Hello,

We rent robotics kits to schools and weekend workshops, and we need a compact brushless motor joint module for them: a small driven joint that turns a camera, a scanner or a light arm. We would take about 100 a year. Pupils are rough with the kits. They twist joints by hand, powered or not, and pull pins out of the output with some 20 N.

It must fit within 45 x 45 mm and 40 mm of height, and weigh under 90 g. It turns endlessly both ways, at 900 rpm unloaded. It gives 0.021 N m all day and 0.04 N m for ten seconds. It carries 0.5 kg, balanced on the axis and centred up to 20 mm beyond the output face, with the module any way up. At switch-on it must know its angle within a degree, without a homing run.

Both ends join our toy-brick beams: 8 mm grid, 4.9 mm holes with counterbores 6.2 mm wide and 0.8 mm deep, and pins that go in 7.8 mm.

Power is 5 V at up to 2 A, from USB-C or a four-pin HY2.0 (Grove) port. A second such port on the turning side must feed a sensor with at least 4.5 V at 0.3 A, plus I2C data, while it spins. No cable may run outside.

It is used indoors, at up to 30 °C. Between rentals we want to replace anything that wears, with hand tools.

This is a middle-priced product. The maker is a small electronics workshop with its own precision machining. There is no money for moulds, and one person assembles the modules at a bench.

Regards

# The design

**What the rental kits ask for**

Three demands shape the module: endless turning with a live port on top, rough handling, and a 45 mm square to fit in. The worst steady load comes with the axis level. Then 0.5 kg, or 4.9 N, pulls sideways 20 mm beyond the output face. Hanging upside down, the same weight pulls the rotor out of its bearings, and so does a pupil tugging a pin with 20 N. The outermost pins sit 17.9 mm off the axis, so that tug can also tilt the rotor with 0.36 N m.

**Direct drive instead of gears**

A 4:1 gear would let the motor make only 0.010 N m at peak, at 3,600 rpm, so it could be much smaller. But its teeth would take every twist by hand, add play, and have to leave the middle free for wires. I drive the output directly.

The magnets turn outside the coils. In the same space an inner rotor would be about 20 mm across, against 28 mm at this air gap. Torque grows with the square of that diameter, so it would give about half.

**Five grid units wide**

The base is 40 mm square, which is five grid units, with pin holes on a 32 mm square. Six units, 48 mm, break the limit; four, 32 mm, are narrower than the 34.5 mm motor. Base and output flange are each 8 mm thick, because a pin goes in 7.8 mm. With the 14.4 mm motor between them, on a boss that holds its rim 3.8 mm over the base, the height is 34 mm.

**A live port that never stops turning**

A coiled ribbon cable runs out of turns. Wireless power would need coils and a second converter, and data besides. I choose a bought capsule slip ring, 5.9 mm across, with four circuits of 1 A, rated for 1,000 rpm. They carry ground, 5 V and the two I2C lines.

It sits inside the motor shaft, whose bore is 6 mm. Its housing turns with the shaft; its core stands still, held by two flats in a fork of the base. The fork has 0.2 mm of room a side, so a slightly crooked print doesn't push the core aside. The price is 11 degrees of free play each way in the core, which carries no angle signal.

**Reading the angle past the wires**

The usual disc magnet on the shaft's end would block the slip ring. A ring magnet, 10 x 5 x 3 mm and magnetised across, leaves a 5 mm hole for the core. It hangs 4.8 mm over the main board, where a 15-bit angle sensor lies on the axis. One magnetic turn per shaft turn gives the angle at switch-on. The four fixed leads pass sideways between magnet and sensor.

**Bearings inside the stator**

The stator's bore is 14 mm, so a 10 x 15 mm bearing doesn't fit. Two of 8 x 12 x 3.5 mm do. Their middles are only 4.8 mm apart. A lower bearing down in the base would widen that, but the air gap would then depend on a printed part.

With the axis level, the payload acts 33 mm beyond the upper bearing's middle. That bearing takes 4.9 x (33 + 4.8) / 4.8 = 39 N and the lower one 34 N. A tug on an outermost pin adds 0.36 / 0.0048 = 75 N to each. The sum, 114 N, is well under the static rating of about 270 N for this size.

A wave washer preloads both with 8 N. Hanging payload and rotor pull with about 5.3 N, so the rotor stays seated. A 20 N tug flattens the washer, which stops the rotor after 0.05 to 0.1 mm; then it springs back. A spring that resisted 20 N would load the bearings all day for a rare event. A shim, picked for each module, takes up the scatter of widths.

**Torque, current and heat**

The stator is bought wound: 12 teeth, 48 turns on each. Fourteen magnets leave a 0.3 mm air gap. I estimate 0.041 N m an ampere, 1.6 ohms a phase and 200 rpm a volt, all still to be tested.

- Continuous: 0.021 / 0.041 = 0.512 A. The copper then gives off 1.5 x 0.512² x 1.6 = 0.63 W. At an estimated 28 °C a watt, the foot warms by 18 °C.
- Peak: 0.04 / 0.041 = 0.98 A, within the bridge's 1.3 A but only 2% under the 1 A of the leads' plug. The torque per ampere must be measured before release; below 0.040, the plug must be larger.
- Speed: 4.9 V behind the supply's MOSFETs x 200 = 980 rpm before friction. Diodes would leave 4.5 V and 900 rpm, without any margin.

A thermistor beside the windings lets the controller lower the current above 50 °C and stop the motor at 55 °C, to protect the printed parts.

**Prints for the grid, metal for the fits**

At 100 a year without moulds, the base, bottom cover, flange and magnet cage are resin prints. Milling them from plastic would take many set-ups for the pockets, and the fork inside the well is hard to reach.

Prints can't hold an air gap. The foot, in aluminium 6061, has its bearing seats and stator seat turned in one chucking. The rotor hub, in 7075, is one piece with the shaft. A mild steel ring closes the magnetic circuit.

M2 screws at 0.1 N m clamp with about 250 N. On bare resin, a foot screw's head would press with 250 / 8.8 mm² = 28 MPa, and the resin would creep. Each therefore bears on a bonded brass sleeve.

The flange sits on a pilot. Two pegs take the torque; one alone would bear only 0.04 / 0.0115 = 3.5 N. Three M2 x 10 screws hold the flange down, the first of them on a sleeve. The payload's tilting moment is 4.9 N x 27.8 mm = 0.14 N m. Even at a lever of only 5 mm that is 27 N on the first screw, if it held alone. A 20 N tug on the pin farthest from it adds about 20 x 21 / 7 = 60 N. The screw clamps with 250 N, but it clamps the sleeve, so the flange would hang mainly on the sleeve's bond.

The other two screws bear on the resin itself, so that a failed bond can't drop the payload on a pupil. At 0.1 N m each head would press with 250 / 5.8 mm² = 43 MPa. They get 0.02 N m, which makes 50 N and 9 MPa, and thread locker keeps them in. Even if one head took the whole 27 + 60 = 87 N, that would be 15 MPa, for a moment. They stand 135 degrees from the first screw; at 120 their heads would reach 0.1 mm into the pin holes beside them.

**Boards and supply**

The main board lies flat in the base with the controller, bridge, angle sensor, USB-C socket and lower port. Either inlet feeds it through its own resettable fuse. The motor has its own rail behind MOSFETs that block backward current, with a Zener diode for braking energy. The upper port branches off ahead of those MOSFETs, so braking never reaches the sensor. At peak the module draws 1.4 A.

**Assembly and repair**

Bearings go into the foot, then the stator is bonded on. The rotor drops in from above. Shim, washer, slip ring and magnet seat follow from below. The magnet seat is a ring nut that holds them all. Base, main board and cover come next, and the flange last. The leads lie in loops, so that the boards and the flange come away far enough to be unplugged.

For a new slip ring, the flange comes off and its plug is pulled. Then cover, board, base and ring nut come off, and the capsule draws out downward.

**Against the brief**

- Size: met, 40 x 40 x 34 mm of 45 x 45 x 40.
- Mass: about 73 g by estimate; to be weighed.
- Endless turning, and twisting by hand: met; there are no stops or gears.
- Speed: to be tested. With 0.1 V lost in the MOSFETs, USB-C's 4.75 to 5.5 V gives 930 to 1,080 rpm before friction, so at 4.75 V friction may take only 30 rpm. The controller holds the motor at 900 rpm, within the slip ring's 1,000.
- Torque: to be tested, at both ratings.
- Payload any way up, and the 20 N tug: met by calculation for bearings (114 of 270 N) and shaft (0.52 N m / 34 mm³ = 15 MPa, of some 500); the bonds of the sleeves in the flange and the base are to be tested. The shaft's 0.02 mm sliding fit can still let the output face move sideways by 0.01 + 13 x 0.02 / 4.8 = 0.06 mm each way. It can also let the inner rings creep and wear the shaft, so a long run under load must come before release.
- Angle within a degree: to be tested after calibration.
- Pin grid: met in the base. In the flange, the hub's mouth serves as the middle hole's lower counterbore. It is turned out to 6.2 mm, 0.8 mm deep, because the 6 mm bore would squeeze the pin's lip; that leaves the hub's 8 mm pilot 0.9 mm of wall. The row's two end holes have only 0.65 mm of wall at the rim, and the four beside them are open there, so the grip of all nine is to be tested.
- Supply: 1.4 A of 2 A by estimate. The inlet fuses hold 1.5 A cold but less when warm, so ten seconds at peak are to be tested on a warm board.
- Upper port: 4.7 V at 0.3 A by estimate, from 5 V; to be tested while spinning, with its data. Missed at the low end of USB-C: at peak torque, 4.75 V leaves 4.75 - 0.3 = 4.45 V, 0.05 V too little. The fuses and MOSFETs on its way must lose at least that much less.
- No cable outside: met; every lead runs inside the base, the motor or the flange.
- 30 °C room: missed by estimate. The foot reaches 48 °C, or 50 °C, the current limit, with the 11% more resistance of warm copper, and the board adds heat. The foot must shed more heat, and then be tested.
- Repair with hand tools: met for slip ring, boards, base, cover and flange; missed for the bearings, which are pressed in and need a puller. So the spare foot comes with bearings and stator fitted, and is changed whole, if the buyer agrees, who is still to be asked; that costs a stator each time, and the shim is picked anew. A new slip ring needs that too, because its rim, clamped between shaft and ring nut, sets the washer's gap. The ring nut carries the angle sensor's magnet, so whenever it has been off, the angle must be calibrated anew. The same goes for the flange, whose pegs have 0.5 degrees of play each way.
- Price: not costed; parts and one person's bench hours must be added up before release.

I accept some weak spots. Without power nothing holds the load. The module isn't sealed against dust. Slip ring life at full speed is unknown, and stays open until its maker states it. Pins will wear printed holes sooner than moulded ones, so base and flange are spare parts.

Next:

1. Pull-test the flange, also with its sleeve unbonded, before release.
2. Cut the upper port's voltage loss, then measure the speed and the upper port's voltage at 4.75 V, before release.
3. Make the foot shed more heat, then test it in a 30 °C room, before release.
4. Price the spare foot and ask the buyer to agree to it, before release.

design.py (build123d, millimetres) builds the pieces and their assembly, and ends with product, the parts list, where each made piece names the folder of its shop programs. Its other words: bodies: what moves as one, the first standing still; joins: how the copies of a body hold; joints: a tree, each at 0 in the pose drawn; flexible: thin and springy; cables: drawn only; order: each copy with the way it comes from, and how far; show: about six seconds of the product at work; in_place: wound, tied or threaded where it sits; carries: the load of its use; yearly: how many are made in a year; spec: the ratings, loads, sizes and flows of such a product; turn: leaves its place by turning; drives: what moves each axis; tools: tool points with their payload; tolerances: datums, sizes and fits that matter, by piece. Part 1 of 2:

FILE: design.py
"""Direct-drive joint module: a square base with the driver board, an outer-rotor motor, and an output flange whose port is fed through a slip ring."""
import math
from collections import namedtuple

from build123d import *


# Toy-brick pin holes (LEGO Technic standard); a pin goes in 7.8 deep
GRID = 8
PIN_D = 4.9
PIN_SINK_D, PIN_SINK = 6.2, 0.8
PLAY = 0.1  # a side, where a printed piece locates another
CLOSE = 0.05  # a side, where it centres the motor or takes a bonded sleeve
FLOAT = 0.2  # a side, where it only clears another, or keys the slip ring without pushing it aside
LEAD_IN = 0.3

# Base
BASE_W, BASE_H, BASE_R, BASE_EDGE = 40, 8, 4, 0.5
BASE_PINS = 4 * GRID
WALL = 1.2
CEILING = BASE_H - WALL
POST_R = 3.9  # round each corner hole
BOSS_D, BOSS_TOP = 28, 11.6  # carries the motor
WELL_D = 13  # room for the magnet seat, in the boss and in the foot
DECK_D, DECK_Z, DECK_T = 14.4, 6.1, 1  # floor of the well
FORK_D, FORK_W, FORK_TOP = 4.4, 2.4, 10.2  # stands on that floor, inside the encoder magnet, and keys the slip ring
PLUG_WINDOW, PLUG_WINDOW_Y = (5.2, 2.2), -3.6  # passes the slip ring's plug
ROOF_EDGE, ROOF_NOTCH, ROOF_NOTCH_W = 18.3, 17, 5.2  # the stepped notch over the lower port
COVER_T = 1
COVER_SCREWS = (18.4, 31.8)  # spacing in x and y
SCREW_BOSS_D = 4.2
USB_TAB_H = 3.6

# Thread-forming screws, 1.7 mm
PT_D, PT_PITCH, PT_PILOT, PT_CLEAR, PT_HEAD_D = 1.7, 0.64, 1.5, 1.9, 3
COVER_SCREW_L, COVER_SCREW_SINK = 6, 0.4
BOARD_SCREW_L, BOARD_SCREW_HEAD = 5, 0.6
PT_SPARE = 0.6  # pilot hole beyond the tip

# Motor; heights count from the underside of the foot's rim
MOTOR_Z, MOTOR_D, MOTOR_H = 11.8, 34.5, 14.4
FOOT_T, SEAM = 3, 0.5
EDGE = 0.2  # edge break on turned pieces
SPIGOT_D, SPIGOT_H = 26, 1  # centres the foot in the boss
M2, M2_PITCH, M2_CLEAR = 2, 0.4, 2.2
SLEEVE_D = 3  # an M2 screw is tightened to 0.1 N m on a brass sleeve, bonded flush in the print, so that no resin bears its 250 N; two of the flange's three get 0.02 N m, on the resin
FOOT_PCD, FOOT_SCREW_ANGLES = 19, (45, 135, 225, 315)
FOOT_SCREW_L, FOOT_SCREW_GRIP, FOOT_SCREW_SINK_D = 6, 2.2, 4.3  # ISO 7045 M2 x 6
FOOT_HEAD_D, FOOT_HEAD_H = 4, 1.6
LEAD_SLOT_X, LEAD_SLOT_L, LEAD_SLOT_W = -9.75, 9, 4  # passes the stator's plug through the foot and the boss
DOWEL_X, DOWEL_HOLE_D, DOWEL_HOLE_H, DOWEL_H = 10, 3, 2, 1.5  # a peg of the base clocks the foot
HUB_D, HUB_TOP, HUB_FLAT = 14, 10.8, 6.7  # carries the stator, keyed by a flat
HUB_PLAY, FLAT_PLAY = 0.02, 0.05  # the stator is bonded on a fit that centres it within 0.01, a thirtieth of the air gap
SHOULDER_D, SHOULDER_TOP = 15.4, 5.4
WELL_TOP = 2.6  # in the foot
LAND_D = 10.8  # between the bearing seats

# Ball bearings MR128ZZ, and the wave washer that preloads them
SHAFT_D, BEARING_D, BEARING_W = 8, 12, 3.5
BALL_D, BALLS = 1.2, 13
CAGE_W, CAGE_H = 0.4, 0.8
RACE_IN_D, RACE_OUT_D, SHIELD_T, RACE_EDGE = 9.2, 10.8, 0.15, 0.15
BEARING_PRESS = 0.01  # both outer rings, in N6 seats against the land; play class MC4 leaves them free once pressed
SEAT_LIMITS = (-0.02, -0.009)  # N6, on the bearing's diameter
SHAFT_PLAY = 0.02  # the shaft slides dry through both inner rings, and draws out again once the magnet seat is unscrewed
UPPER_BEARING_Z, LOWER_BEARING_Z = HUB_TOP - BEARING_W, 2.5
LAND_Z = LOWER_BEARING_Z + BEARING_W
WAVE_OD, WAVE_ID, WAVE_T, WAVE_H = 9.9, 8.1, 0.15, 0.25  # free height 0.5: 8 N on the lower inner ring; it springs back from flat
SHIM_OD, SHIM_ID, SHIM_T = 10, 8.05, 0.15  # picked from 0.1 to 0.6, in steps of 0.05, so that a pull of 20 N lifts the rotor by 0.05 to 0.1
SHIM_Z = LOWER_BEARING_Z - SHIM_T
WAVE_Z = SHIM_Z - WAVE_H

# Stator of size 2804, bought wound, with its thermistor and plug: 12 teeth, 48 turns of 0.224 mm wire on each, in star
STATOR_D, YOKE_D, SHOE_D, TEETH, TOOTH_W, SLOT_MOUTH = 28, 17.2, 26.2, 12, 3, 1.4
LAMINATIONS, LAMINATION_T = 12, 0.35
COAT_T, COAT_BORE = 0.15, 15.6  # epoxy on both ends and in every slot and mouth; the seat and the pole faces are bare
STACK_Z, STACK_H = SHOULDER_TOP, LAMINATIONS * LAMINATION_T
COIL_FROM, COIL_TO, COIL_THIN, COIL_THICK = 8.9, 12.4, 0.6, 1.2
WIRE_D, WIRE_RUN_R, WIRE_BEND = 0.25, 8.15, 0.9  # over the enamel; where it runs from coil to coil
WIRE_END_ANGLE = 4  # a coil's start and finish lie this far to each side of its middle
BEAD_D, BEAD_L, BEAD_X, BEAD_Y = 0.8, 1.5, -8.1, -1.5  # the thermistor, under the yoke and beside the foot's shoulder
BEAD_Z = STACK_Z - COAT_T - BEAD_L

# Rotor
RING_Z, RING_TOP = FOOT_T + SEAM, 13.4
RING_BORE, RING_STEP_BORE, RING_PLAY = 32, 31.5, 0.04  # bonded against the hub's lip
POLES, MAGNET_ARC, MAGNET_H, AIR_GAP, MAGNET_BOND = 14, 20, 6, 0.3, 0.02
MAGNET_Z = STACK_Z + (STACK_H - MAGNET_H) / 2
COMB_BORE, COMB_FINGER_H, COMB_PLAY = 29, 4, 0.25  # the magnet cage spaces the magnets within so many degrees
CAP_Z, CAP_BEVEL = 12, 0.3
PAD_D, PAD_Z = 16, 11.4  # thickens the cap for its threads
PILOT_D, PILOT_H = 8, 0.7  # centres the flange
COLLAR_D = 9.2  # bears on the upper inner ring
SHAFT_END, SHAFT_BORE = -0.3, 6
SHAFT_PITCH, SHAFT_THREAD_TOP = 0.5, 2.7  # M8 x 0.5 for the magnet seat
HUB_PCD, HUB_SCREW_ANGLES = 12, (0, 135, 225)  # the heads clear the pin holes and their counterbores
THREAD_SINK = 0.1  # beyond the thread's diameter, so that a sleeve keeps its whole face
PEG_PCD, PEG_HOLE_D, PEG_H, PEG_ANGLES = 23, 4, 2, (120, 240)  # the hub has just these two holes, so the flange seats one way only
WAY_ANGLE, WAY_W, WAY_DEPTH, WAY_END = 45, 3, 1, 5.5  # groove for the upper leads
DIP, DIP_Y, DIP_DEPTH = (5.8, 6.2), -0.5, 0.5  # under the port board's socket

# Capsule slip ring, 4 circuits, bought with a plug at each end
CAPSULE_D, CAPSULE_L, CAPSULE_END, CAPSULE_ROOM_D = 5.9, 10, 1.2, 4.4
CAPSULE_RIM_D, CAPSULE_RIM_T = 7.3, 0.6  # clamped between the shaft's end and the magnet seat
STUB_D, STUB_FLATS, STUB_FLAT_L, JOURNAL_D = 3, 2, 4.4, 3.06
TRACK_D, TRACK_W, TRACK_PITCH, CIRCUITS = 3.8, 1, 1.8, 4
CAPSULE_Z = MOTOR_Z + SHAFT_END - CAPSULE_RIM_T

# Encoder magnet, and its seat: a knurled ring nut, tightened to 0.2 N m, that also holds the slip ring and the wave washer
SENSE_D, SENSE_BORE, SENSE_H, SENSE_PLAY = 10, 5, 3, 0.05
SEAT_D, SEAT_WEB, SEAT_BEVEL = 12, 0.4, 0.8
RELIEF_D, RELIEF_W = 8.2, 1
SEAT_FLOOR = SENSE_H + SEAT_WEB
SEAT_Z = CAPSULE_Z - SEAT_FLOOR
SEAT_H = MOTOR_Z + WAVE_Z - SEAT_Z

# Output flange; heights count from its underside
FLANGE_Z, FLANGE_D, FLANGE_H, FLANGE_EDGE = 26, 39.5, 8, 0.3
FLANGE_FLATS = 38.2  # across the ends of the row of pin holes
FLANGE_TURN = -3
RECESS = MOTOR_Z + MOTOR_H - FLANGE_Z  # its seat on the rotor
UNDER_SINK = RECESS + PIN_SINK  # leaves every pin hole a land of 6.2
RIM_SLOT_W, RIM_SLOT_R = 2.3, 15.3
SEAT_SINK_D = 3.8  # for the heads of the three flange screws
FLANGE_SCREW_L, FLANGE_HEAD_D, FLANGE_HEAD_H = 10, 3.5, 0.8  # JCIS 10-70 type 3, M2 x 10
BRIDGE_R = 18.7  # inside of the strip under the upper port
PORT_SLIDE = 1.3  # the port board goes in this far back, and slides out into the window
TAIL_ROOM = (2.8, 12.4, 2.7)  # over the port's tails and the capacitor
CHANNEL_TOP, CHANNEL_END, LOOP_ROOM_D = 2.1, 9, 9.4  # for the upper leads and their loop

# Red ports: HY2.0 4-pin sockets (Grove standard)
PORT_W, PORT_H, PORT_L, PORT_WALL, PORT_DEPTH = 10, 4.6, 7.6, 0.6, 5.6
PORT_CUT_W, PORT_TOP_CUT, PORT_FLOOR_CUT = 5.6, 2.8, 1.3
PORT_RIB, PORT_RIB_Z = 0.5, 2.9
PORT_PINS, PORT_PITCH, PORT_PIN, PORT_PIN_Z, PORT_PIN_BACK, PORT_TAIL = 4, 2, 0.5, 1.9, 1.6, 1.6
LOWER_PORT_X, UPPER_PORT_X = 19.7, 19.1

# USB Type-C socket, 16 pins, raised
USB_W, USB_H, USB_L, USB_SHELL, USB_AXIS = 8.94, 3.26, 7.3, 0.3, 2.1
USB_TONGUE, USB_TONGUE_BACK, USB_DEPTH = (6.7, 0.7), 1.2, 6.2
USB_LEG_X, USB_LEGS = 4.32, ((2.6, 1.2), (6.78, 1.7))  # distance behind the mouth, length of the board's slot
USB_LEG_W, USB_SLOT_W, USB_PEG_X, USB_PEG_Y, USB_PEG_D = 0.8, 0.6, 2.89, 6.25, 0.65

# Lead sockets and plugs: JST SH for the stator, JST SUR for the slip ring
Series = namedtuple("Series", "pitch height length wall depth grip plug_height")
SH = Series(1, 2.9, 4.25, 0.45, 3, 2, 2.8)
SUR = Series(0.8, 1.75, 2.7, 0.3, 1.8, 1.2, 1.4)  # its plug, 4.7 across corners, passes the shaft and the encoder magnet
SOCKET_SIDE, PLUG_SIDE, PLUG_FRICTION = 1.5, 1, 0.06  # beyond the outer pins; the friction lock
SOCKET_TAIL = (0.5, 0.2, 0.2)
STATOR_WAYS = 5  # the thermistor's two leads, and three phases
PHASE_SOCKET_X, RING_SOCKET_Y = -12.6, 8  # their mouths
UPPER_SOCKET_X, UPPER_SOCKET_Y = 12.8, 0.4  # its mouth, under the port board

# Leads
PHASE_LEAD_D, SIGNAL_LEAD_D, LEAD_BEND = 0.7, 0.4, 3.2  # bend radius in diameters
PHASE_SPREAD, CAPSULE_EXIT = 3.4, 1.2  # between the phase leads at the coils; from the axis to the capsule's leads
LOOP_R = 3.3  # a loop in each lower loom lets the board out far enough to unplug it
PHASE_LOOP_Z, PHASE_LOOP_X, PHASE_LOOP_RUN = 6.25, -8.6, 3.5
RING_LOOP_Z, RING_LOOP_Y = 5.7, -5.5
UPPER_LOOP_R, UPPER_LOOP_Y = 3.6, 7.6  # the upper loop lets the flange lift 20, or stand on its rim beside the plug
UPPER_LOOP = (UPPER_SOCKET_X - UPPER_LOOP_R, UPPER_LOOP_Y)

# Boards
BOARD_Z, BOARD_T, BOARD_GAP, BOARD_R = 1.7, 1, 0.2, 0.6
BOARD_TOP = BOARD_Z + BOARD_T
BOARD_PORT_EDGE = 17.5
PORT_BOARD_Z, PORT_BOARD_T = 1.7, 0.8
PORT_BOARD_TOP = PORT_BOARD_Z + PORT_BOARD_T
PORT_BOARD_BACK, PORT_BOARD_W, PORT_BOARD_R = 9.2, 21, 17.3
PORT_SCREWS = [(12.4, side * 8.2) for side in (-1, 1)]

LOW = (Align.CENTER, Align.CENTER, Align.MIN)
FROM_X = (Align.MIN, Align.CENTER)
TO_X = (Align.MAX, Align.CENTER)


def polar(radius, angle):
    return radius * math.cos(math.radians(angle)), radius * math.sin(math.radians(angle))


def row(count, pitch):
    return [(k - (count - 1) / 2) * pitch for k in range(count)]


def level(z):
    return Plane.XY.offset(z)


FOOT_SCREWS = [polar(FOOT_PCD / 2, a) for a in FOOT_SCREW_ANGLES]
HUB_SCREWS = [polar(HUB_PCD / 2, a) for a in HUB_SCREW_ANGLES]
PEGS = [polar(PEG_PCD / 2, a) for a in PEG_ANGLES]
COVER_SCREW_SPOTS = [(x, y) for y in row(2, COVER_SCREWS[1]) for x in row(2, COVER_SCREWS[0])]


def turned(*corners):
    """Half section of a turned piece, from corners (diameter, height) or (diameter, height, chamfer)."""
    with BuildSketch() as section:
        Polygon(*[(c[0] / 2, c[1]) for c in corners], align=None)
        for d, z, size in (c for c in corners if len(c) == 3):
            chamfer(section.vertices().sort_by_distance((d / 2, z, 0))[0], size)
    return Plane.XZ * section.sketch


def bay(gap):
    """Plan of the room in the base, less a gap all round."""
    post = POST_R + gap
    with BuildSketch() as plan:
        Rectangle(BASE_W - 2 * (WALL + gap), BASE_W - 2 * (WALL + gap))
        with GridLocations(BASE_PINS + 2 * post, BASE_PINS + 2 * post, 2, 2):
            RectangleRounded(4 * post, 4 * post, post, mode=Mode.SUBTRACT)
    return plan.sketch


def base_slab():
    with BuildPart() as slab:
        with BuildSketch():
            RectangleRounded(BASE_W, BASE_W, BASE_R)
        extrude(amount=BASE_H)
        fillet(slab.edges().filter_by(Plane.XY), BASE_EDGE)
    return slab.part


def usb_opening():
    with BuildSketch(Plane.XZ.offset(BASE_W / 2)) as opening:
        with Locations((0, BOARD_TOP + USB_AXIS)):
            SlotOverall(USB_W + 2 * PLAY, USB_H + 2 * PLAY)
    return opening.sketch


def lead_slot():
    """Plan of the slot for the stator's leads and their plug."""
    with BuildSketch() as plan:
        with Locations((LEAD_SLOT_X, 0)):
            SlotOverall(LEAD_SLOT_L, LEAD_SLOT_W, rotation=90)
    return plan.sketch


def make_base():
    seat, recess_d, floor, key = MOTOR_Z - SPIGOT_H, SPIGOT_D + 2 * CLOSE, DECK_Z + DECK_T, STUB_FLATS / 2 + FLOAT
    with BuildPart() as base:
        add(base_slab())
        # Motor boss, with a recess for the foot's spigot and the peg that clocks it
        revolve(turned((0, BASE_H), (BOSS_D, BASE_H), (BOSS_D, BOSS_TOP), (recess_d, BOSS_TOP, LEAD_IN), (recess_d, seat), (0, seat)), Axis.Z)
        with Locations((DOWEL_X, 0, seat)):
            Cylinder(DOWEL_HOLE_D / 2 - PLAY, DOWEL_H, align=LOW)
        chamfer(base.edges().group_by(Axis.Z)[-1], LEAD_IN)
        # Room for the board, its four bosses, and the deck under the encoder magnet
        extrude(bay(0), amount=CEILING, mode=Mode.SUBTRACT)
        chamfer(base.faces().sort_by(Axis.Z)[0].inner_wires()[0].edges(), LEAD_IN)
        with BuildSketch(level(BOARD_TOP)):
            for x, y in COVER_SCREW_SPOTS:
                with Locations((x, y)):
                    Circle(SCREW_BOSS_D / 2)
                with Locations((x, math.copysign((abs(y) + BASE_W / 2 - WALL) / 2, y))):
                    Rectangle(SCREW_BOSS_D, BASE_W / 2 - WALL - abs(y))
        extrude(amount=CEILING - BOARD_TOP)
        with Locations((0, 0, DECK_Z)):
            Cylinder(DECK_D / 2, CEILING - DECK_Z, align=LOW)
        with Locations(*[(x, y, BOARD_TOP) for x, y in COVER_SCREW_SPOTS]):
            Cylinder(PT_PILOT / 2, COVER_SCREW_SINK + COVER_SCREW_L + PT_SPARE - BOARD_TOP, align=LOW, mode=Mode.SUBTRACT)
            Cone(PT_PILOT / 2 + LEAD_IN, PT_PILOT / 2, LEAD_IN, align=LOW, mode=Mode.SUBTRACT)
        revolve(turned((0, floor), (WELL_D, floor), (WELL_D, seat - LEAD_IN), (WELL_D + 2 * LEAD_IN, seat), (0, seat)), Axis.Z, mode=Mode.SUBTRACT)
        # Fork for the slip ring's stub; its slot runs on into the window for the plug
        with BuildPart():
            revolve(turned((0, floor), (FORK_D, floor), (FORK_D, FORK_TOP, EDGE), (0, FORK_TOP)), Axis.Z)
            Box(FORK_D, FORK_W, FORK_TOP, align=LOW, mode=Mode.INTERSECT)
        with BuildSketch(Plane.XZ.offset(-STUB_D / 2 - FLOAT)):
            Polygon((-key, DECK_Z), (key, DECK_Z), (key, FORK_TOP - LEAD_IN), (key + LEAD_IN, FORK_TOP), (-key - LEAD_IN, FORK_TOP), (-key, FORK_TOP - LEAD_IN), align=None)
        extrude(amount=STUB_D / 2 + FLOAT - PLUG_WINDOW_Y, mode=Mode.SUBTRACT)
        with BuildSketch(level(DECK_Z)):
            with Locations((0, PLUG_WINDOW_Y)):
                RectangleRounded(*PLUG_WINDOW, LEAD_IN)
        extrude(amount=DECK_T, mode=Mode.SUBTRACT)
        # Way for the stator's plug, and the seats of the foot's screws and their sleeves
        extrude(level(CEILING) * lead_slot(), amount=seat - CEILING, mode=Mode.SUBTRACT)
        with Locations(*[(x, y, CEILING) for x, y in FOOT_SCREWS]):
            Cylinder(SLEEVE_D / 2 + CLOSE, seat - CEILING, align=LOW, mode=Mode.SUBTRACT)
            Cylinder(FOOT_SCREW_SINK_D / 2, seat - FOOT_SCREW_GRIP - CEILING, align=LOW, mode=Mode.SUBTRACT)
        with Locations(*[(x, y, seat - LEAD_IN) for x, y in FOOT_SCREWS]):
            Cone(SLEEVE_D / 2 + CLOSE, SLEEVE_D / 2 + CLOSE + LEAD_IN, LEAD_IN, align=LOW, mode=Mode.SUBTRACT)
        # Corner pin holes, counterbored on both faces
        with GridLocations(BASE_PINS, BASE_PINS, 2, 2):
            Cylinder(PIN_D / 2, BASE_H, align=LOW, mode=Mode.SUBTRACT)
            with Locations((0, 0, 0), (0, 0, BASE_H - PIN_SINK)):
                Cylinder(PIN_SINK_D / 2, PIN_SINK, align=LOW, mode=Mode.SUBTRACT)
        # The USB-C slot and the port's slot are open below; the cover's tabs close them
        extrude(usb_opening(), amount=-2 * WALL, mode=Mode.SUBTRACT)
        with Locations((0, -BASE_W / 2 + WALL, 0)):
            Box(USB_W + 2 * PLAY, 2 * WALL, BOARD_TOP + USB_AXIS, align=LOW, mode=Mode.SUBTRACT)
        with BuildSketch():
            with Locations((LOWER_PORT_X - PORT_L - PLAY, 0)):
                Rectangle(BASE_W / 2, PORT_W + 2 * PLAY, align=FROM_X)
        extrude(amount=BOARD_TOP + PORT_H + PLAY, mode=Mode.SUBTRACT)
        with BuildSketch(level(CEILING)):
            with Locations((ROOF_EDGE, 0)):
                Rectangle(BASE_R, PORT_W + 2 * PLAY, align=FROM_X)
            with Locations((ROOF_NOTCH, 0)):
                Rectangle(BASE_R, ROOF_NOTCH_W, align=FROM_X)
        extrude(amount=WALL, mode=Mode.SUBTRACT)
    return base.part


def make_bottom_cover():
    cone = (PT_HEAD_D - PT_CLEAR) / 2
    with BuildPart() as cover:
        extrude(bay(PLAY), amount=COVER_T)
        with Locations(*COVER_SCREW_SPOTS):
            Cylinder(SCREW_BOSS_D / 2, BOARD_Z, align=LOW)  # spacers under the board
        with Locations((0, -BASE_W / 2, 0)):
            Box(USB_W, WALL, USB_TAB_H, align=(Align.CENTER, Align.MIN, Align.MIN))
            Box(USB_W, 2 * WALL, COVER_T, align=(Align.CENTER, Align.MIN, Align.MIN))
        with Locations((BASE_W / 2, 0, 0)):
            Box(BASE_W / 2 - BOARD_PORT_EDGE - BOARD_GAP, PORT_W, BOARD_TOP - PLAY, align=(Align.MAX, Align.CENTER, Align.MIN))
        extrude(usb_opening(), amount=-2 * WALL, mode=Mode.SUBTRACT)
        add(base_slab(), mode=Mode.INTERSECT)
        with Locations(*COVER_SCREW_SPOTS):
            Cylinder(PT_CLEAR / 2, BOARD_Z, align=LOW, mode=Mode.SUBTRACT)
            Cone(PT_HEAD_D / 2 + COVER_SCREW_SINK, PT_CLEAR / 2, cone + COVER_SCREW_SINK, align=LOW, mode=Mode.SUBTRACT)
    return cover.part


def port_board_plan(gap=0, back=0):
    with BuildSketch() as plan:
        with Locations((PORT_BOARD_BACK - back, 0)):
            Rectangle(PORT_BOARD_R, PORT_BOARD_W + 2 * gap, align=FROM_X)
        Circle(PORT_BOARD_R + gap, mode=Mode.INTERSECT)
        fillet([v for v in plan.vertices() if abs(v.Y) > 1], BOARD_R)
    return plan.sketch


def inner_sinks():
    """Plan of the counterbores of the flange's three inner pin holes."""
    with BuildSketch() as plan:
        with GridLocations(GRID, GRID, 1, 3):
            Circle(PIN_SINK_D / 2)
    return plan.sketch


def rim_sinks():
    """Plan of the six counterbores that run out through the flange's rim."""
    with BuildSketch() as plan:
        with GridLocations(GRID, 5 * GRID, 3, 2):
            SlotCenterToCenter(GRID, PIN_SINK_D, rotation=90)
    return plan.sketch


def lead_way(length):
    """Plan of the way that the upper leads take out of the shaft's bore."""
    with BuildSketch() as plan:
        with Locations(polar(length / 2, WAY_ANGLE)):
            SlotCenterToCenter(length, WAY_W, rotation=WAY_ANGLE)
    return plan.sketch


def make_output_flange():
    recess_d, window_w = MOTOR_D + 2 * FLOAT, PORT_W + 2 * PLAY
    port_back = UPPER_PORT_X - PORT_L - PORT_SLIDE - PLAY
    with BuildPart() as flange:
        revolve(turned((0, RECESS), (recess_d, RECESS), (recess_d, 0), (FLANGE_D, 0), (FLANGE_D, FLANGE_H), (0, FLANGE_H)), Axis.Z)
        Box(2 * FLANGE_D, FLANGE_FLATS, FLANGE_H, align=LOW, mode=Mode.INTERSECT)
        with Locations((UPPER_PORT_X, 0, PORT_BOARD_TOP)):
            Box(FLANGE_D, FLANGE_D, FLANGE_H, align=(*FROM_X, Align.MIN), mode=Mode.SUBTRACT)  # the roof ends flush with the port
        fillet(flange.edges().group_by(Axis.Z)[-1], FLANGE_EDGE)
        # Two pegs take the torque from the rotor hub
        with Locations(*[(x, y, RECESS - PEG_H) for x, y in PEGS]):
            Cylinder(PEG_HOLE_D / 2 - PLAY, PEG_H, align=LOW)
        chamfer(flange.edges().group_by(Axis.Z)[0], LEAD_IN)
        # Seat for the hub's pilot
        revolve(turned((0, RECESS), (PILOT_D + 2 * (PLAY + EDGE), RECESS), (PILOT_D + 2 * PLAY, RECESS + EDGE), (PILOT_D + 2 * PLAY, UNDER_SINK), (0, UNDER_SINK)), Axis.Z, mode=Mode.SUBTRACT)
        # Pin holes and the slot in the rim
        with BuildSketch():
            with GridLocations(GRID, GRID, 1, 5):
                Circle(PIN_D / 2)
            with GridLocations(2 * GRID, 4 * GRID, 2, 2):
                Circle(PIN_D / 2)
            with Locations((-FLANGE_D / 2, 0)):
                SlotOverall(FLANGE_D - 2 * RIM_SLOT_R, RIM_SLOT_W)
        extrude(amount=FLANGE_H, mode=Mode.SUBTRACT)
        for sinks in (inner_sinks(), rim_sinks()):
            extrude(sinks, amount=UNDER_SINK, mode=Mode.SUBTRACT)
            extrude(level(FLANGE_H) * sinks, amount=-PIN_SINK, mode=Mode.SUBTRACT)
        # Three screw seats on the rotor hub's circle; the first takes a sleeve, whose foot stands free
        with Locations((*HUB_SCREWS[0], FLANGE_H)):
            CounterBoreHole(SLEEVE_D / 2 + CLOSE, SEAT_SINK_D / 2, FLANGE_HEAD_H)
        with Locations(*[(*spot, FLANGE_H) for spot in HUB_SCREWS[1:]]):
            CounterBoreHole(M2_CLEAR / 2, SEAT_SINK_D / 2, FLANGE_HEAD_H)
        with Locations(HUB_SCREWS[0]):
            Box(HUB_PCD / 2, SEAT_SINK_D, UNDER_SINK, align=LOW, mode=Mode.SUBTRACT)
            Box(HUB_PCD / 2, SEAT_SINK_D, PORT_BOARD_TOP, align=(*FROM_X, Align.MIN), mode=Mode.SUBTRACT)
        # Pockets for the port board and the port, and the port's window
        extrude(port_board_plan(BOARD_GAP, PORT_SLIDE + PLAY), amount=PORT_BOARD_TOP, mode=Mode.SUBTRACT)
        with BuildSketch():
            with Locations((port_back, 0)):
                Rectangle(FLANGE_D, window_w, align=FROM_X)
            Circle(BRIDGE_R, mode=Mode.INTERSECT)
        extrude(amount=PORT_BOARD_TOP, mode=Mode.SUBTRACT)
        with Locations((port_back, 0, PORT_BOARD_TOP - PLAY)):
            Box(FLANGE_D / 2, window_w, PORT_H + 2 * PLAY, align=(*FROM_X, Align.MIN), mode=Mode.SUBTRACT)
        with Locations((port_back - PORT_TAIL - PLAY, 0, PORT_BOARD_TOP - PLAY)):
            Box(*TAIL_ROOM, align=(*FROM_X, Align.MIN), mode=Mode.SUBTRACT)
        with Locations(*[(x, y, PORT_BOARD_TOP) for x, y in PORT_SCREWS]):
            Cylinder(PT_PILOT / 2, BOARD_SCREW_L - PORT_BOARD_T + PT_SPARE, align=LOW, mode=Mode.SUBTRACT)
            Cone(PT_PILOT / 2 + LEAD_IN, PT_PILOT / 2, LEAD_IN, align=LOW, mode=Mode.SUBTRACT)
        # Channel for the slip ring's leads, and room for their loop
        with BuildSketch():
            add(lead_way(CHANNEL_END))
            with Locations(UPPER_LOOP):
                Circle(LOOP_ROOM_D / 2)
        extrude(amount=CHANNEL_TOP, mode=Mode.SUBTRACT)
    return flange.part


HUB_FIT, BEARING_SEAT = HUB_D - HUB_PLAY, BEARING_D - BEARING_PRESS
FOOT_SECTION = (
    (WELL_D, -SPIGOT_H, LEAD_IN), (SPIGOT_D, -SPIGOT_H, LEAD_IN), (SPIGOT_D, 0), (MOTOR_D, 0, LEAD_IN), (MOTOR_D, FOOT_T, EDGE),
    (SHOULDER_D, FOOT_T), (SHOULDER_D, SHOULDER_TOP), (HUB_FIT, SHOULDER_TOP), (HUB_FIT, HUB_TOP, LEAD_IN),
    (BEARING_SEAT, HUB_TOP, LEAD_IN), (BEARING_SEAT, UPPER_BEARING_Z), (LAND_D, UPPER_BEARING_Z), (LAND_D, LAND_Z),
    (BEARING_SEAT, LAND_Z), (BEARING_SEAT, WELL_TOP, LEAD_IN), (WELL_D, WELL_TOP))


def make_motor_foot():
    with BuildPart() as foot:
        revolve(turned(*FOOT_SECTION), Axis.Z)
        with Locations((HUB_FLAT - FLAT_PLAY, 0, SHOULDER_TOP)):
            Box(HUB_D, HUB_D, HUB_TOP, align=(*FROM_X, Align.MIN), mode=Mode.SUBTRACT)
        extrude(level(-SPIGOT_H) * lead_slot(), amount=SPIGOT_H + FOOT_T, mode=Mode.SUBTRACT)
        with Locations((DOWEL_X, 0, -SPIGOT_H)):
            Cylinder(DOWEL_HOLE_D / 2, DOWEL_HOLE_H, align=LOW, mode=Mode.SUBTRACT)
        chamfer([e for e in foot.edges().group_by(Axis.Z)[0] if e.length < WELL_D], LEAD_IN)
        with Locations(*[(x, y, -SPIGOT_H) for x, y in FOOT_SCREWS]):
            Cylinder(M2 / 2, SPIGOT_H + FOOT_T, align=LOW, mode=Mode.SUBTRACT)
            Cone(M2 / 2 + THREAD_SINK, M2 / 2, THREAD_SINK, align=LOW, mode=Mode.SUBTRACT)
    return foot.part


SHAFT_FIT, RING_FIT, PILOT_TOP = SHAFT_D - SHAFT_PLAY, RING_STEP_BORE - RING_PLAY, MOTOR_H + PILOT_H
HUB_SECTION = (
    (SHAFT_BORE, SHAFT_END, EDGE), (SHAFT_FIT, SHAFT_END, LEAD_IN),
    (SHAFT_FIT, HUB_TOP), (COLLAR_D, HUB_TOP), (COLLAR_D, PAD_Z), (PAD_D, PAD_Z, EDGE), (PAD_D, CAP_Z), (RING_FIT, CAP_Z, LEAD_IN), (RING_FIT, RING_TOP),
    (MOTOR_D, RING_TOP), (MOTOR_D, MOTOR_H, CAP_BEVEL), (PILOT_D, MOTOR_H), (PILOT_D, PILOT_TOP, LEAD_IN),
    (PIN_SINK_D, PILOT_TOP, EDGE), (PIN_SINK_D, PILOT_TOP - PIN_SINK), (SHAFT_BORE, PILOT_TOP - PIN_SINK))  # the mouth is the lower counterbore of the flange's middle pin hole


def make_rotor_hub():
    with BuildPart() as hub:
        revolve(turned(*HUB_SECTION), Axis.Z)
        with Locations(*[(x, y, MOTOR_H) for x, y in PEGS]):
            CounterSinkHole(PEG_HOLE_D / 2, PEG_HOLE_D / 2 + LEAD_IN, counter_sink_angle=90)
        for spot in HUB_SCREWS:
            with Locations((*spot, MOTOR_H)):
                Hole((M2 - M2_PITCH) / 2)
                CounterSinkHole(M2 / 2, M2 / 2 + THREAD_SINK, MOTOR_H - PAD_Z, counter_sink_angle=90)
        extrude(level(PILOT_TOP) * lead_way(WAY_END), amount=-PILOT_H - WAY_DEPTH, mode=Mode.SUBTRACT)
        with BuildSketch(level(MOTOR_H)):
            with Locations((UPPER_SOCKET_X, DIP_Y)):
                RectangleRounded(*DIP, WAY_W / 2)
        extrude(amount=-DIP_DEPTH, mode=Mode.SUBTRACT)
    return hub.part


RING_SECTION = (
    (RING_BORE, RING_Z, LEAD_IN), (MOTOR_D, RING_Z, EDGE), (MOTOR_D, RING_TOP), (RING_STEP_BORE, RING_TOP, LEAD_IN),
    (RING_STEP_BORE, MAGNET_Z + MAGNET_H), (RING_BORE, MAGNET_Z + MAGNET_H))


def make_flux_ring():
    with BuildPart() as ring:
        revolve(turned(*RING_SECTION), Axis.Z)
    return ring.part


def make_rotor_magnet():
    inside, outside = STATOR_D + 2 * AIR_GAP, RING_BORE - 2 * MAGNET_BOND
    with BuildPart() as magnet:
        revolve(turned((inside, 0, EDGE), (outside, 0, EDGE), (outside, MAGNET_H, EDGE), (inside, MAGNET_H, EDGE)), Axis.Z, MAGNET_ARC)
    return magnet.part


def make_magnet_cage():
    """A ring under the hub's cap, on which the magnets stop, and a finger in each gap between them."""
    outside, top, gap = RING_STEP_BORE - 2 * PLAY, MAGNET_Z + MAGNET_H, 360 / POLES - MAGNET_ARC
    half = (outside + COMB_BORE) / 4 * math.radians(gap / 2 - COMB_PLAY)
    with BuildPart() as cage:
        for k in range(POLES):
            with BuildSketch(Plane.YZ.rotated((0, 0, k * 360 / POLES - gap / 2))) as finger:
                with Locations((0, top)):
                    Rectangle(2 * half, COMB_FINGER_H, align=(Align.CENTER, Align.MAX))
                chamfer(finger.vertices().group_by(Axis.Y)[0], LEAD_IN)
            extrude(amount=RING_BORE / 2)
        revolve(turned((0, top), (outside, top), (outside, CAP_Z, LEAD_IN), (0, CAP_Z)), Axis.Z)
        Cylinder(outside / 2, CAP_Z, align=LOW, mode=Mode.INTERSECT)
        Hole(COMB_BORE / 2)
    return cage.part


def stator_plan(over=0):
    """Yoke, teeth and pole shoes, with the keyed bore; over: the coat in the slots."""
    with BuildSketch() as plan:
        Circle(STATOR_D / 2)
        Circle(SHOE_D / 2 - over, mode=Mode.SUBTRACT)
        with PolarLocations(STATOR_D / 2, TEETH, start_angle=180 / TEETH):
            Rectangle(2 * (STATOR_D - SHOE_D), SLOT_MOUTH - 2 * over, mode=Mode.SUBTRACT)
        Circle(YOKE_D / 2 + over)
        with PolarLocations((STATOR_D + SHOE_D) / 8, TEETH):
            Rectangle((STATOR_D + SHOE_D) / 4, TOOTH_W + 2 * over)
        with BuildSketch(mode=Mode.SUBTRACT):
            Circle(HUB_D / 2)
            with Locations((HUB_FLAT, 0)):
                Rectangle(HUB_D, HUB_D, align=FROM_X, mode=Mode.SUBTRACT)
    return plan.sketch


def make_lamination():
    with BuildPart() as lamination:
        extrude(stator_plan(), amount=LAMINATION_T)
    return lamination.part


def make_stator_insulator():
    """The stack's epoxy coat."""
    with BuildPart() as coat:
        extrude(level(-COAT_T) * stator_plan(COAT_T), amount=STACK_H + 2 * COAT_T)
        Hole(COAT_BORE / 2)
        extrude(stator_plan(), amount=STACK_H, mode=Mode.SUBTRACT)
    return coat.part


def make_thermistor():
    with BuildPart() as bead:
        Cylinder(BEAD_D / 2, BEAD_L, align=LOW)
        fillet(bead.edges().filter_by(GeomType.CIRCLE), BEAD_D / 4)
    return bead.part


def make_coil():
    """Wound round a tooth along x; it thickens outward as the slot widens."""
    wide, high = TOOTH_W + 2 * COAT_T, STACK_H + 2 * COAT_T
    with BuildPart() as coil:
        for x, build in ((COIL_FROM, COIL_THIN), (COIL_TO, COIL_THICK)):
            with BuildSketch(Plane.YZ.offset(x)):
                RectangleRounded(wide + 2 * build, high + 2 * build, build)
        loft()
        fillet(coil.edges().filter_by(Plane.YZ), LEAD_IN)
        Box(2 * STATOR_D, wide, high, mode=Mode.SUBTRACT)
    return coil.part


def raceway():
    with BuildSketch(Plane.XZ) as groove:
        with Locations(((SHAFT_D + BEARING_D) / 4, BEARING_W / 2)):
            Circle(BALL_D * 0.52)
    return groove.sketch


def make_bearing_outer_ring():
    lip, top = RACE_IN_D + 0.2, BEARING_W - SHIELD_T  # the two shields are crimped into this ring
    with BuildPart() as ring:
        revolve(turned((RACE_OUT_D, 0), (BEARING_D, 0, RACE_EDGE), (BEARING_D, BEARING_W, RACE_EDGE), (RACE_OUT_D, BEARING_W), (RACE_OUT_D, top), (lip, top), (lip, top - SHIELD_T),
                       (RACE_OUT_D, top - SHIELD_T), (RACE_OUT_D, 2 * SHIELD_T), (lip, 2 * SHIELD_T), (lip, SHIELD_T), (RACE_OUT_D, SHIELD_T)), Axis.Z)
        revolve(raceway(), Axis.Z, mode=Mode.SUBTRACT)
    return ring.part


def make_bearing_inner_ring():
    with BuildPart() as ring:
        revolve(turned((SHAFT_D, 0, RACE_EDGE), (RACE_IN_D, 0), (RACE_IN_D, BEARING_W), (SHAFT_D, BEARING_W, RACE_EDGE)), Axis.Z)
        revolve(raceway(), Axis.Z, mode=Mode.SUBTRACT)
    return ring.part


def make_bearing_balls():
    pitch, middle = (SHAFT_D + BEARING_D) / 2, BEARING_W / 2
    with BuildPart() as balls:
        revolve(turned((pitch - CAGE_W, middle), (pitch + CAGE_W, middle), (pitch + CAGE_W, middle + CAGE_H), (pitch - CAGE_W, middle + CAGE_H)), Axis.Z)  # cage
        with Locations((0, 0, middle)):
            with PolarLocations(pitch / 2, BALLS, start_angle=180 / BALLS):
                Sphere(BALL_D / 2)
    return balls.part


def make_wave_washer():
    rise = (WAVE_H - WAVE_T) / 2
    rims = [Edge.make_spline([(*polar(d / 2, a), rise + rise * math.cos(math.radians(3 * a))) for a in range(0, 360, 10)], periodic=True) for d in (WAVE_ID, WAVE_OD)]
    with BuildPart() as washer:
        extrude(Face.make_surface_from_curves(*rims), amount=WAVE_T, dir=(0, 0, 1))
    return washer.part


def make_shim_ring():
    with BuildPart() as shim:
        Cylinder(SHIM_OD / 2, SHIM_T, align=LOW)
        Hole(SHIM_ID / 2)
    return shim.part


def sleeve(length):
    with BuildPart() as tube:
        Cylinder(SLEEVE_D / 2, length, align=LOW)
        Hole(M2_CLEAR / 2)
    return tube.part


def make_foot_sleeve():
    return sleeve(FOOT_SCREW_GRIP)


def make_flange_sleeve():
    return sleeve(FLANGE_H - FLANGE_HEAD_H - RECESS)


SEAT_SECTION = (
    (SENSE_D + SENSE_PLAY, 0, LEAD_IN), (SEAT_D, 0, EDGE), (SEAT_D, SEAT_H, SEAT_BEVEL), (SHAFT_D, SEAT_H, THREAD_SINK), (SHAFT_D, SEAT_FLOOR + RELIEF_W),
    (RELIEF_D, SEAT_FLOOR + RELIEF_W), (RELIEF_D, SEAT_FLOOR), (SENSE_BORE, SEAT_FLOOR), (SENSE_BORE, SENSE_H), (SENSE_D + SENSE_PLAY, SENSE_H))


def make_magnet_seat():
    with BuildPart() as seat:
        revolve(turned(*SEAT_SECTION), Axis.Z)
    return seat.part


def make_encoder_magnet():
    with BuildPart() as magnet:
        revolve(turned((SENSE_BORE, 0), (SENSE_D, 0, EDGE), (SENSE_D, SENSE_H, EDGE), (SENSE_BORE, SENSE_H)), Axis.Z)
    return magnet.part


def make_slip_ring_capsule():
    """The half with the brushes; it turns with the shaft."""
    top = CAPSULE_L - CAPSULE_END
    with BuildPart() as capsule:
        revolve(turned((JOURNAL_D, 0), (CAPSULE_RIM_D, 0, EDGE), (CAPSULE_RIM_D, CAPSULE_RIM_T), (CAPSULE_D, CAPSULE_RIM_T), (CAPSULE_D, CAPSULE_L, LEAD_IN),
                       (0, CAPSULE_L), (0, top), (CAPSULE_ROOM_D, top), (CAPSULE_ROOM_D, CAPSULE_END), (JOURNAL_D, CAPSULE_END)), Axis.Z)
    return capsule.part


def make_slip_ring_core():
    """The half with the four tracks; the flats of its stub stand loosely in the base's fork, with 11 degrees of play each way."""
    stub = CAPSULE_Z - DECK_Z
    with BuildPart() as core:
        with Locations((0, 0, -stub)):
            Cylinder(STUB_D / 2, stub + CAPSULE_L - CAPSULE_END - PLAY, align=LOW)
        chamfer(core.edges().sort_by(Axis.Z)[0], LEAD_IN)
        with Locations(*[(0, 0, CAPSULE_END + PLAY + k * TRACK_PITCH) for k in range(CIRCUITS)]):
            Cylinder(TRACK_D / 2, TRACK_W, align=LOW)
        with Locations(*[(side * (STUB_FLATS + STUB_D) / 2, 0, -stub) for side in (-1, 1)]):
            Box(STUB_D, STUB_D, STUB_FLAT_L, align=LOW, mode=Mode.SUBTRACT)
    return core.part


def main_board_plan():
    with BuildSketch() as plan:
        add(bay(BOARD_GAP))
        with Locations((BOARD_PORT_EDGE, 0)):
            Rectangle(BASE_R, PORT_W + 2 * BOARD_GAP + 2 * BOARD_R, align=FROM_X, mode=Mode.SUBTRACT)
        fillet([v for v in plan.vertices() if max(abs(v.X), abs(v.Y)) > BASE_PINS / 2 + 1], BOARD_R - PLAY)
    return plan.sketch


def make_main_board():
    with BuildPart() as board:
        extrude(main_board_plan(), amount=BOARD_T)
        with BuildSketch():
            with Locations(*COVER_SCREW_SPOTS):
                Circle(PT_CLEAR / 2)
            with Locations(*[(side * USB_PEG_X, USB_PEG_Y - BASE_W / 2) for side in (-1, 1)]):
                Circle(USB_PEG_D / 2)
            for back, length in USB_LEGS:
                with Locations(*[(side * USB_LEG_X, back - BASE_W / 2) for side in (-1, 1)]):
                    SlotOverall(length, USB_SLOT_W, rotation=90)
        extrude(amount=BOARD_T, mode=Mode.SUBTRACT)
    return board.part


def make_port_board():
    with BuildPart() as board:
        extrude(port_board_plan(), amount=PORT_BOARD_T)
        with Locations(*PORT_SCREWS):
            Hole(PT_CLEAR / 2)
    return board.part


def make_usb_shell():
    """Its mouth is at y = 0, the board's face at z = 0."""
    with BuildPart() as shell:
        with BuildSketch(Plane.XZ):
            with Locations((0, USB_AXIS)):
                SlotOverall(USB_W, USB_H)
        extrude(amount=-USB_L)
        for back, length in USB_LEGS:
            with Locations(*[(side * USB_LEG_X, back, 0) for side in (-1, 1)]):
                Box(USB_SHELL, min(length, 2 * (USB_L - back)), USB_AXIS, align=LOW)
                Box(USB_SHELL, USB_LEG_W, 2 * (BOARD_T - PLAY))
        with BuildSketch(Plane.XZ):
            with Locations((0, USB_AXIS)):
                SlotOverall(USB_W - 2 * USB_SHELL, USB_H - 2 * USB_SHELL)
        extrude(amount=-USB_L, mode=Mode.SUBTRACT)
    return shell.part


def make_usb_insert():
    inside = (USB_W - 2 * USB_SHELL, USB_H - 2 * USB_SHELL)
    with BuildPart() as insert:
        with BuildSketch(Plane.XZ.offset(-USB_DEPTH)):
            with Locations((0, USB_AXIS)):
                SlotOverall(*inside)
        extrude(amount=USB_DEPTH - USB_L)
        with Locations((0, USB_TONGUE_BACK, USB_AXIS)):
            Box(USB_TONGUE[0], USB_DEPTH - USB_TONGUE_BACK, USB_TONGUE[1], align=(Align.CENTER, Align.MIN, Align.CENTER))
        with Locations((0, USB_L, 0)):
            Box(USB_TONGUE[0], USB_SHELL, USB_AXIS, align=(Align.CENTER, Align.MIN, Align.MIN))  # the row of tails, down to their pads
    return insert.part


def make_port_housing():
    """Its mouth is at x = 0, the board's face at z = 0."""
    # Its two hold-down tabs lie flush in its underside
    inward = (*TO_X, Align.MIN)
    with BuildPart() as port:
        Box(PORT_L, PORT_W, PORT_H, align=inward)
        with Locations((0, 0, PORT_WALL)):
            Box(PORT_DEPTH, PORT_W - 2 * PORT_WALL, PORT_H - 2 * PORT_WALL, align=inward, mode=Mode.SUBTRACT)
            Box(PORT_TOP_CUT, PORT_CUT_W, PORT_H, align=inward, mode=Mode.SUBTRACT)  # for the plug's latch
        Box(PORT_FLOOR_CUT, PORT_CUT_W, PORT_WALL, align=inward, mode=Mode.SUBTRACT)
        with Locations(*[(-PORT_WALL, side * (PORT_W / 2 - PORT_WALL - PORT_RIB / 2), PORT_RIB_Z) for side in (-1, 1)]):
            Box(PORT_DEPTH, PORT_RIB, PORT_RIB, align=inward)  # key ribs
        with Locations(*[(0, y, PORT_PIN_Z - PORT_PIN / 2) for y in row(PORT_PINS, PORT_PITCH)]):
            Box(PORT_L, PORT_PIN, PORT_PIN, align=inward, mode=Mode.SUBTRACT)
    return port.part


def make_port_pin():
    under, over, back = PORT_PIN_Z - PORT_PIN / 2, PORT_PIN_Z + PORT_PIN / 2, -PORT_L - PORT_PIN
    with BuildPart() as pin:
        with BuildSketch(Plane.XZ):
            Polygon((-PORT_PIN_BACK, under), (-PORT_PIN_BACK, over), (back, over), (back, PORT_PIN), (-PORT_L - PORT_TAIL, PORT_PIN),
                    (-PORT_L - PORT_TAIL, 0), (-PORT_L, 0), (-PORT_L, under), align=None)
        extrude(amount=PORT_PIN / 2, both=True)
        chamfer(pin.faces().sort_by(Axis.X)[-1].edges(), PORT_PIN / 4)
    return pin.part


def lead_socket(series, ways):
    """Its mouth is at x = 0, the board's face at z = 0."""
    span = (ways - 1) * series.pitch
    with BuildPart() as socket:
        Box(series.length, span + 2 * SOCKET_SIDE, series.height, align=(*TO_X, Align.MIN))
        with Locations((0, 0, series.height / 2)):
            Box(series.depth, span + 2 * PLUG_SIDE, series.height - 2 * series.wall, align=(*TO_X, Align.CENTER), mode=Mode.SUBTRACT)
        with Locations(*[(-series.length, y, 0) for y in row(ways, series.pitch)]):
            Box(*SOCKET_TAIL, align=(*TO_X, Align.MIN))  # solder tails
    return socket.part


def lead_plug(series, ways):
    width = (ways - 1) * series.pitch + 2 * PLUG_SIDE
    with BuildPart() as plug:
        with Locations((0, 0, series.height / 2)):
            Box(series.depth, width + PLUG_FRICTION, series.height - 2 * series.wall, align=(*TO_X, Align.CENTER))
            chamfer(plug.faces().sort_by(Axis.X)[0].edges(), LEAD_IN)
            Box(series.grip, width, series.plug_height, align=(*FROM_X, Align.CENTER))
    return plug.part


def make_phase_socket():
    return lead_socket(SH, STATOR_WAYS)


def make_phase_plug():
    return lead_plug(SH, STATOR_WAYS)


def make_ring_socket():
    return lead_socket(SUR, CIRCUITS)


def make_ring_plug():
    return lead_plug(SUR, CIRCUITS)


def screw(d, length, head, top):
    """A cross-recessed screw with its shank toward -z; head: the corners of its head's section, top: the height of its crown."""
    reach = 0.55 * max(c[0] for c in head)
    with BuildPart() as piece:
        revolve(turned((0, -length), (d, -length, d / 8), *head, (0, top)), Axis.Z)
        for side in (Plane.XZ, Plane.YZ):
            with BuildSketch(side):
                Polygon((-reach / 2, top), (-d / 8, top - 0.4 * d), (d / 8, top - 0.4 * d), (reach / 2, top), align=None)
            extrude(amount=d / 8, both=True, mode=Mode.SUBTRACT)
    return piece.part


def make_foot_screw():
    return screw(M2, FOOT_SCREW_L, ((M2, 0), (FOOT_HEAD_D, 0), (FOOT_HEAD_D, FOOT_HEAD_H, FOOT_HEAD_H / 2)), FOOT_HEAD_H)


def make_flange_screw():
    return screw(M2, FLANGE_SCREW_L, ((M2, 0), (FLANGE_HEAD_D, 0), (FLANGE_HEAD_D, FLANGE_HEAD_H, EDGE)), FLANGE_HEAD_H)


def make_cover_screw():
    return screw(PT_D, COVER_SCREW_L, ((PT_D, (PT_D - PT_HEAD_D) / 2), (PT_HEAD_D, 0)), 0)


def make_board_screw():
    return screw(PT_D, BOARD_SCREW_L, ((PT_D, 0), (PT_HEAD_D, 0), (PT_HEAD_D, BOARD_SCREW_HEAD, EDGE)), BOARD_SCREW_HEAD)

# Places
MOTOR = Pos(0, 0, MOTOR_Z)
TURN = Rot(0, 0, FLANGE_TURN)
ROTOR = MOTOR * TURN
FLANGE = Pos(0, 0, FLANGE_Z) * TURN
UPWARD = Rot(180, 0, 0)
BEARINGS = [MOTOR * Pos(0, 0, z) for z in (UPPER_BEARING_Z, LOWER_BEARING_Z)]
PORTS = [Pos(LOWER_PORT_X, 0, BOARD_TOP), FLANGE * Pos(UPPER_PORT_X, 0, PORT_BOARD_TOP)]
USB = Pos(0, -BASE_W / 2, BOARD_TOP)
PHASE_SOCKET = Pos(PHASE_SOCKET_X, 0, BOARD_TOP)
RING_SOCKETS = [place * Rot(0, 0, -90) for place in (Pos(0, RING_SOCKET_Y, BOARD_TOP), FLANGE * Pos(UPPER_SOCKET_X, UPPER_SOCKET_Y, PORT_BOARD_Z) * UPWARD)]

if __name__ == "__main__":
    lamination, coil, magnet = make_lamination(), make_coil(), make_rotor_magnet()
    outer_ring, inner_ring, balls = make_bearing_outer_ring(), make_bearing_inner_ring(), make_bearing_balls()
    port, port_pin, ring_socket, ring_plug = make_port_housing(), make_port_pin(), make_ring_socket(), make_ring_plug()
    foot_sleeve, foot_screw, cover_screw, board_screw = make_foot_sleeve(), make_foot_screw(), make_cover_screw(), make_board_screw()
    flange_screw = make_flange_screw()
    assembly = Compound(children=[
        Location((0, 0, 0)) * make_base(),  # Base-1
        Location((0, 0, 0)) * make_bottom_cover(),  # Bottom cover-1
        *[Pos(x, y, COVER_SCREW_SINK) * UPWARD * cover_screw for x, y in COVER_SCREW_SPOTS],  # Cover screw
        Pos(0, 0, BOARD_Z) * make_main_board(),  # Main board-1
        USB * make_usb_shell(),  # USB shell-1
        USB * make_usb_insert(),  # USB insert-1
        *[place * port for place in PORTS],  # Port housing
        *[place * Pos(0, y, 0) * port_pin for place in PORTS for y in row(PORT_PINS, PORT_PITCH)],  # Port pin
        PHASE_SOCKET * make_phase_socket(),  # Phase socket-1
        PHASE_SOCKET * make_phase_plug(),  # Phase plug-1
        *[place * ring_socket for place in RING_SOCKETS],  # Ring socket
        *[place * ring_plug for place in RING_SOCKETS],  # Ring plug
        MOTOR * make_motor_foot(),  # Motor foot-1
        *[MOTOR * Pos(x, y, -SPIGOT_H - FOOT_SCREW_GRIP) * foot_sleeve for x, y in FOOT_SCREWS],  # Foot sleeve
        *[MOTOR * Pos(x, y, -SPIGOT_H - FOOT_SCREW_GRIP) * UPWARD * foot_screw for x, y in FOOT_SCREWS],  # Foot screw
        *[MOTOR * Pos(0, 0, STACK_Z + k * LAMINATION_T) * lamination for k in range(LAMINATIONS)],  # Lamination
        MOTOR * Pos(0, 0, STACK_Z) * make_stator_insulator(),  # Stator insulator-1
        MOTOR * Pos(BEAD_X, BEAD_Y, BEAD_Z) * make_thermistor(),  # Thermistor-1
        *[MOTOR * Pos(0, 0, STACK_Z + STACK_H / 2) * Rot(0, 0, k * 360 / TEETH) * coil for k in range(TEETH)],  # Coil
        *[place * outer_ring for place in BEARINGS],  # Bearing outer ring
        *[place * balls for place in BEARINGS],  # Bearing balls
        *[place * inner_ring for place in BEARINGS],  # Bearing inner ring
        ROTOR * Pos(0, 0, SHIM_Z) * make_shim_ring(),  # Shim ring-1
        ROTOR * Pos(0, 0, WAVE_Z) * make_wave_washer(),  # Wave washer-1
        ROTOR * make_rotor_hub(),  # Rotor hub-1
        ROTOR * make_flux_ring(),  # Flux ring-1
        *[ROTOR * Pos(0, 0, MAGNET_Z) * Rot(0, 0, k * 360 / POLES) * magnet for k in range(POLES)],  # Rotor magnet
        ROTOR * make_magnet_cage(),  # Magnet cage-1
        Pos(0, 0, SEAT_Z) * make_magnet_seat(),  # Magnet seat-1
        Pos(0, 0, SEAT_Z) * make_encoder_magnet(),  # Encoder magnet-1
        Pos(0, 0, CAPSULE_Z) * make_slip_ring_capsule(),  # Slip ring capsule-1
        Pos(0, 0, CAPSULE_Z) * make_slip_ring_core(),  # Slip ring core-1
        FLANGE * make_output_flange(),  # Output flange-1
        FLANGE * Pos(*HUB_SCREWS[0], RECESS) * make_flange_sleeve(),  # Flange sleeve-1
        *[FLANGE * Pos(*spot, FLANGE_H - FLANGE_HEAD_H) * Rot(0, 0, 35) * flange_screw for spot in HUB_SCREWS],  # Flange screw
        FLANGE * Pos(0, 0, PORT_BOARD_Z) * make_port_board(),  # Port board-1
        *[FLANGE * Pos(x, y, PORT_BOARD_Z) * UPWARD * board_screw for x, y in PORT_SCREWS],  # Board screw
    ])


def copies(name, count, first=1):
    return [f"{name}-{k}" for k in range(first, first + count)]


def bearing(k):
    return [f"Bearing outer ring-{k}", f"Bearing balls-{k}", f"Bearing inner ring-{k}"]


def port_parts(k):
    return [f"Port housing-{k}", *copies("Port pin", PORT_PINS, 1 + (k - 1) * PORT_PINS)]


def put(what, way, travel):
    return {"put": what if isinstance(what, list) else [what], "from": list(way), "travel": travel}


def thread(male, d, pitch, start, end, spot=(0, 0)):
    return {"male": male, "d": d, "pitch": pitch, "from": [*spot, start], "to": [*spot, end]}


def on_rotor(x, y, z):
    return list((TURN * Pos(x, y, z)).position)


UP, DOWN = (0, 0, 1), (0, 0, -1)
PHASE_PLUG_Z, RING_PLUG_Z = BOARD_TOP + SH.height / 2, BOARD_TOP + SUR.height / 2


def on_arc(centre, radius, angle, z, way=1):
    """A point of a lead that curves in plan about a centre; way: 1 anticlockwise, -1 clockwise."""
    x, y = polar(radius, angle)
    return ["base", [centre[0] + x, centre[1] + y, z], [*polar(1, angle + 90 * way), 0]]


def wire_run(first, last, z, aside=0):
    """The winding's wire on its way round the hub, from the coil on one tooth to that on another."""
    way, pitch, height = (1 if last > first else -1), 360 / TEETH, MOTOR_Z + z
    leaves, enters, lead = first * pitch + way * aside, last * pitch - way * aside, way * math.degrees(WIRE_BEND / WIRE_RUN_R)
    angles = [leaves + lead, *[k * pitch for k in range(first + way, last, way)], enters - lead]
    start, end = [["base", [*polar(WIRE_RUN_R + WIRE_BEND, a), height], [*polar(out, a), 0]] for a, out in ((leaves, -1), (enters, 1))]
    return {"d": WIRE_D, "finish": "copper", "through": [start, *[on_arc((0, 0), WIRE_RUN_R, a, height, way) for a in angles], end]}


def stator_lead(y, d, colour, start):
    """From its start on the stator down through the foot and the boss, once round its loop, and into the plug at y."""
    outer, far, midway = LEAD_SLOT_X - LEAD_BEND * PHASE_LEAD_D, -LOOP_R - PHASE_LOOP_RUN, (PHASE_LOOP_Z + PHASE_PLUG_Z) / 2
    corners = (((outer, -LOOP_R), 90, PHASE_LOOP_Z), ((outer, far), 180, midway), ((PHASE_LOOP_X, far), 270, midway), ((PHASE_LOOP_X, -LOOP_R), 0, PHASE_PLUG_Z))
    return {"d": d, "finish": f"{colour} plastic", "through": [
        ["base", list(start), DOWN],
        ["base", [start[0], y, PHASE_LOOP_Z + LEAD_BEND * PHASE_LEAD_D], DOWN],
        *[on_arc(centre, LOOP_R + y, angle + turn, z) for centre, angle, z in corners for turn in (0, 90)],
        ["base", [PHASE_SOCKET_X + SH.grip, y, PHASE_PLUG_Z], [-1, 0, 0]]]}


def fixed_lead(k, colour):
    """From the slip ring's stub, over the angle sensor, round its loop, and into the plug."""
    start, end, bend = -row(CIRCUITS, SIGNAL_LEAD_D)[k], row(CIRCUITS, SUR.pitch)[k], LEAD_BEND * SIGNAL_LEAD_D
    back = RING_SOCKET_Y - SUR.grip
    inward, midway = (LOOP_R, back - 2 * LOOP_R), RING_PLUG_Z + (RING_LOOP_Z - RING_PLUG_Z) * (LOOP_R - 1.5 * end) / (2 * LOOP_R)
    return {"d": SIGNAL_LEAD_D, "finish": f"{colour} plastic", "through": [
        ["base", [start, 0, DECK_Z], DOWN],
        ["base", [start, -bend, DECK_Z - bend], [0, -1, 0]],
        *[on_arc((LOOP_R, RING_LOOP_Y), LOOP_R + end, angle, RING_LOOP_Z) for angle in (180, 270, 0)],
        on_arc(inward, LOOP_R + end, 0, RING_LOOP_Z),
        on_arc(inward, LOOP_R + end, 90, midway),
        ["base", [end, back, RING_PLUG_Z], [0, 1, 0]]]}
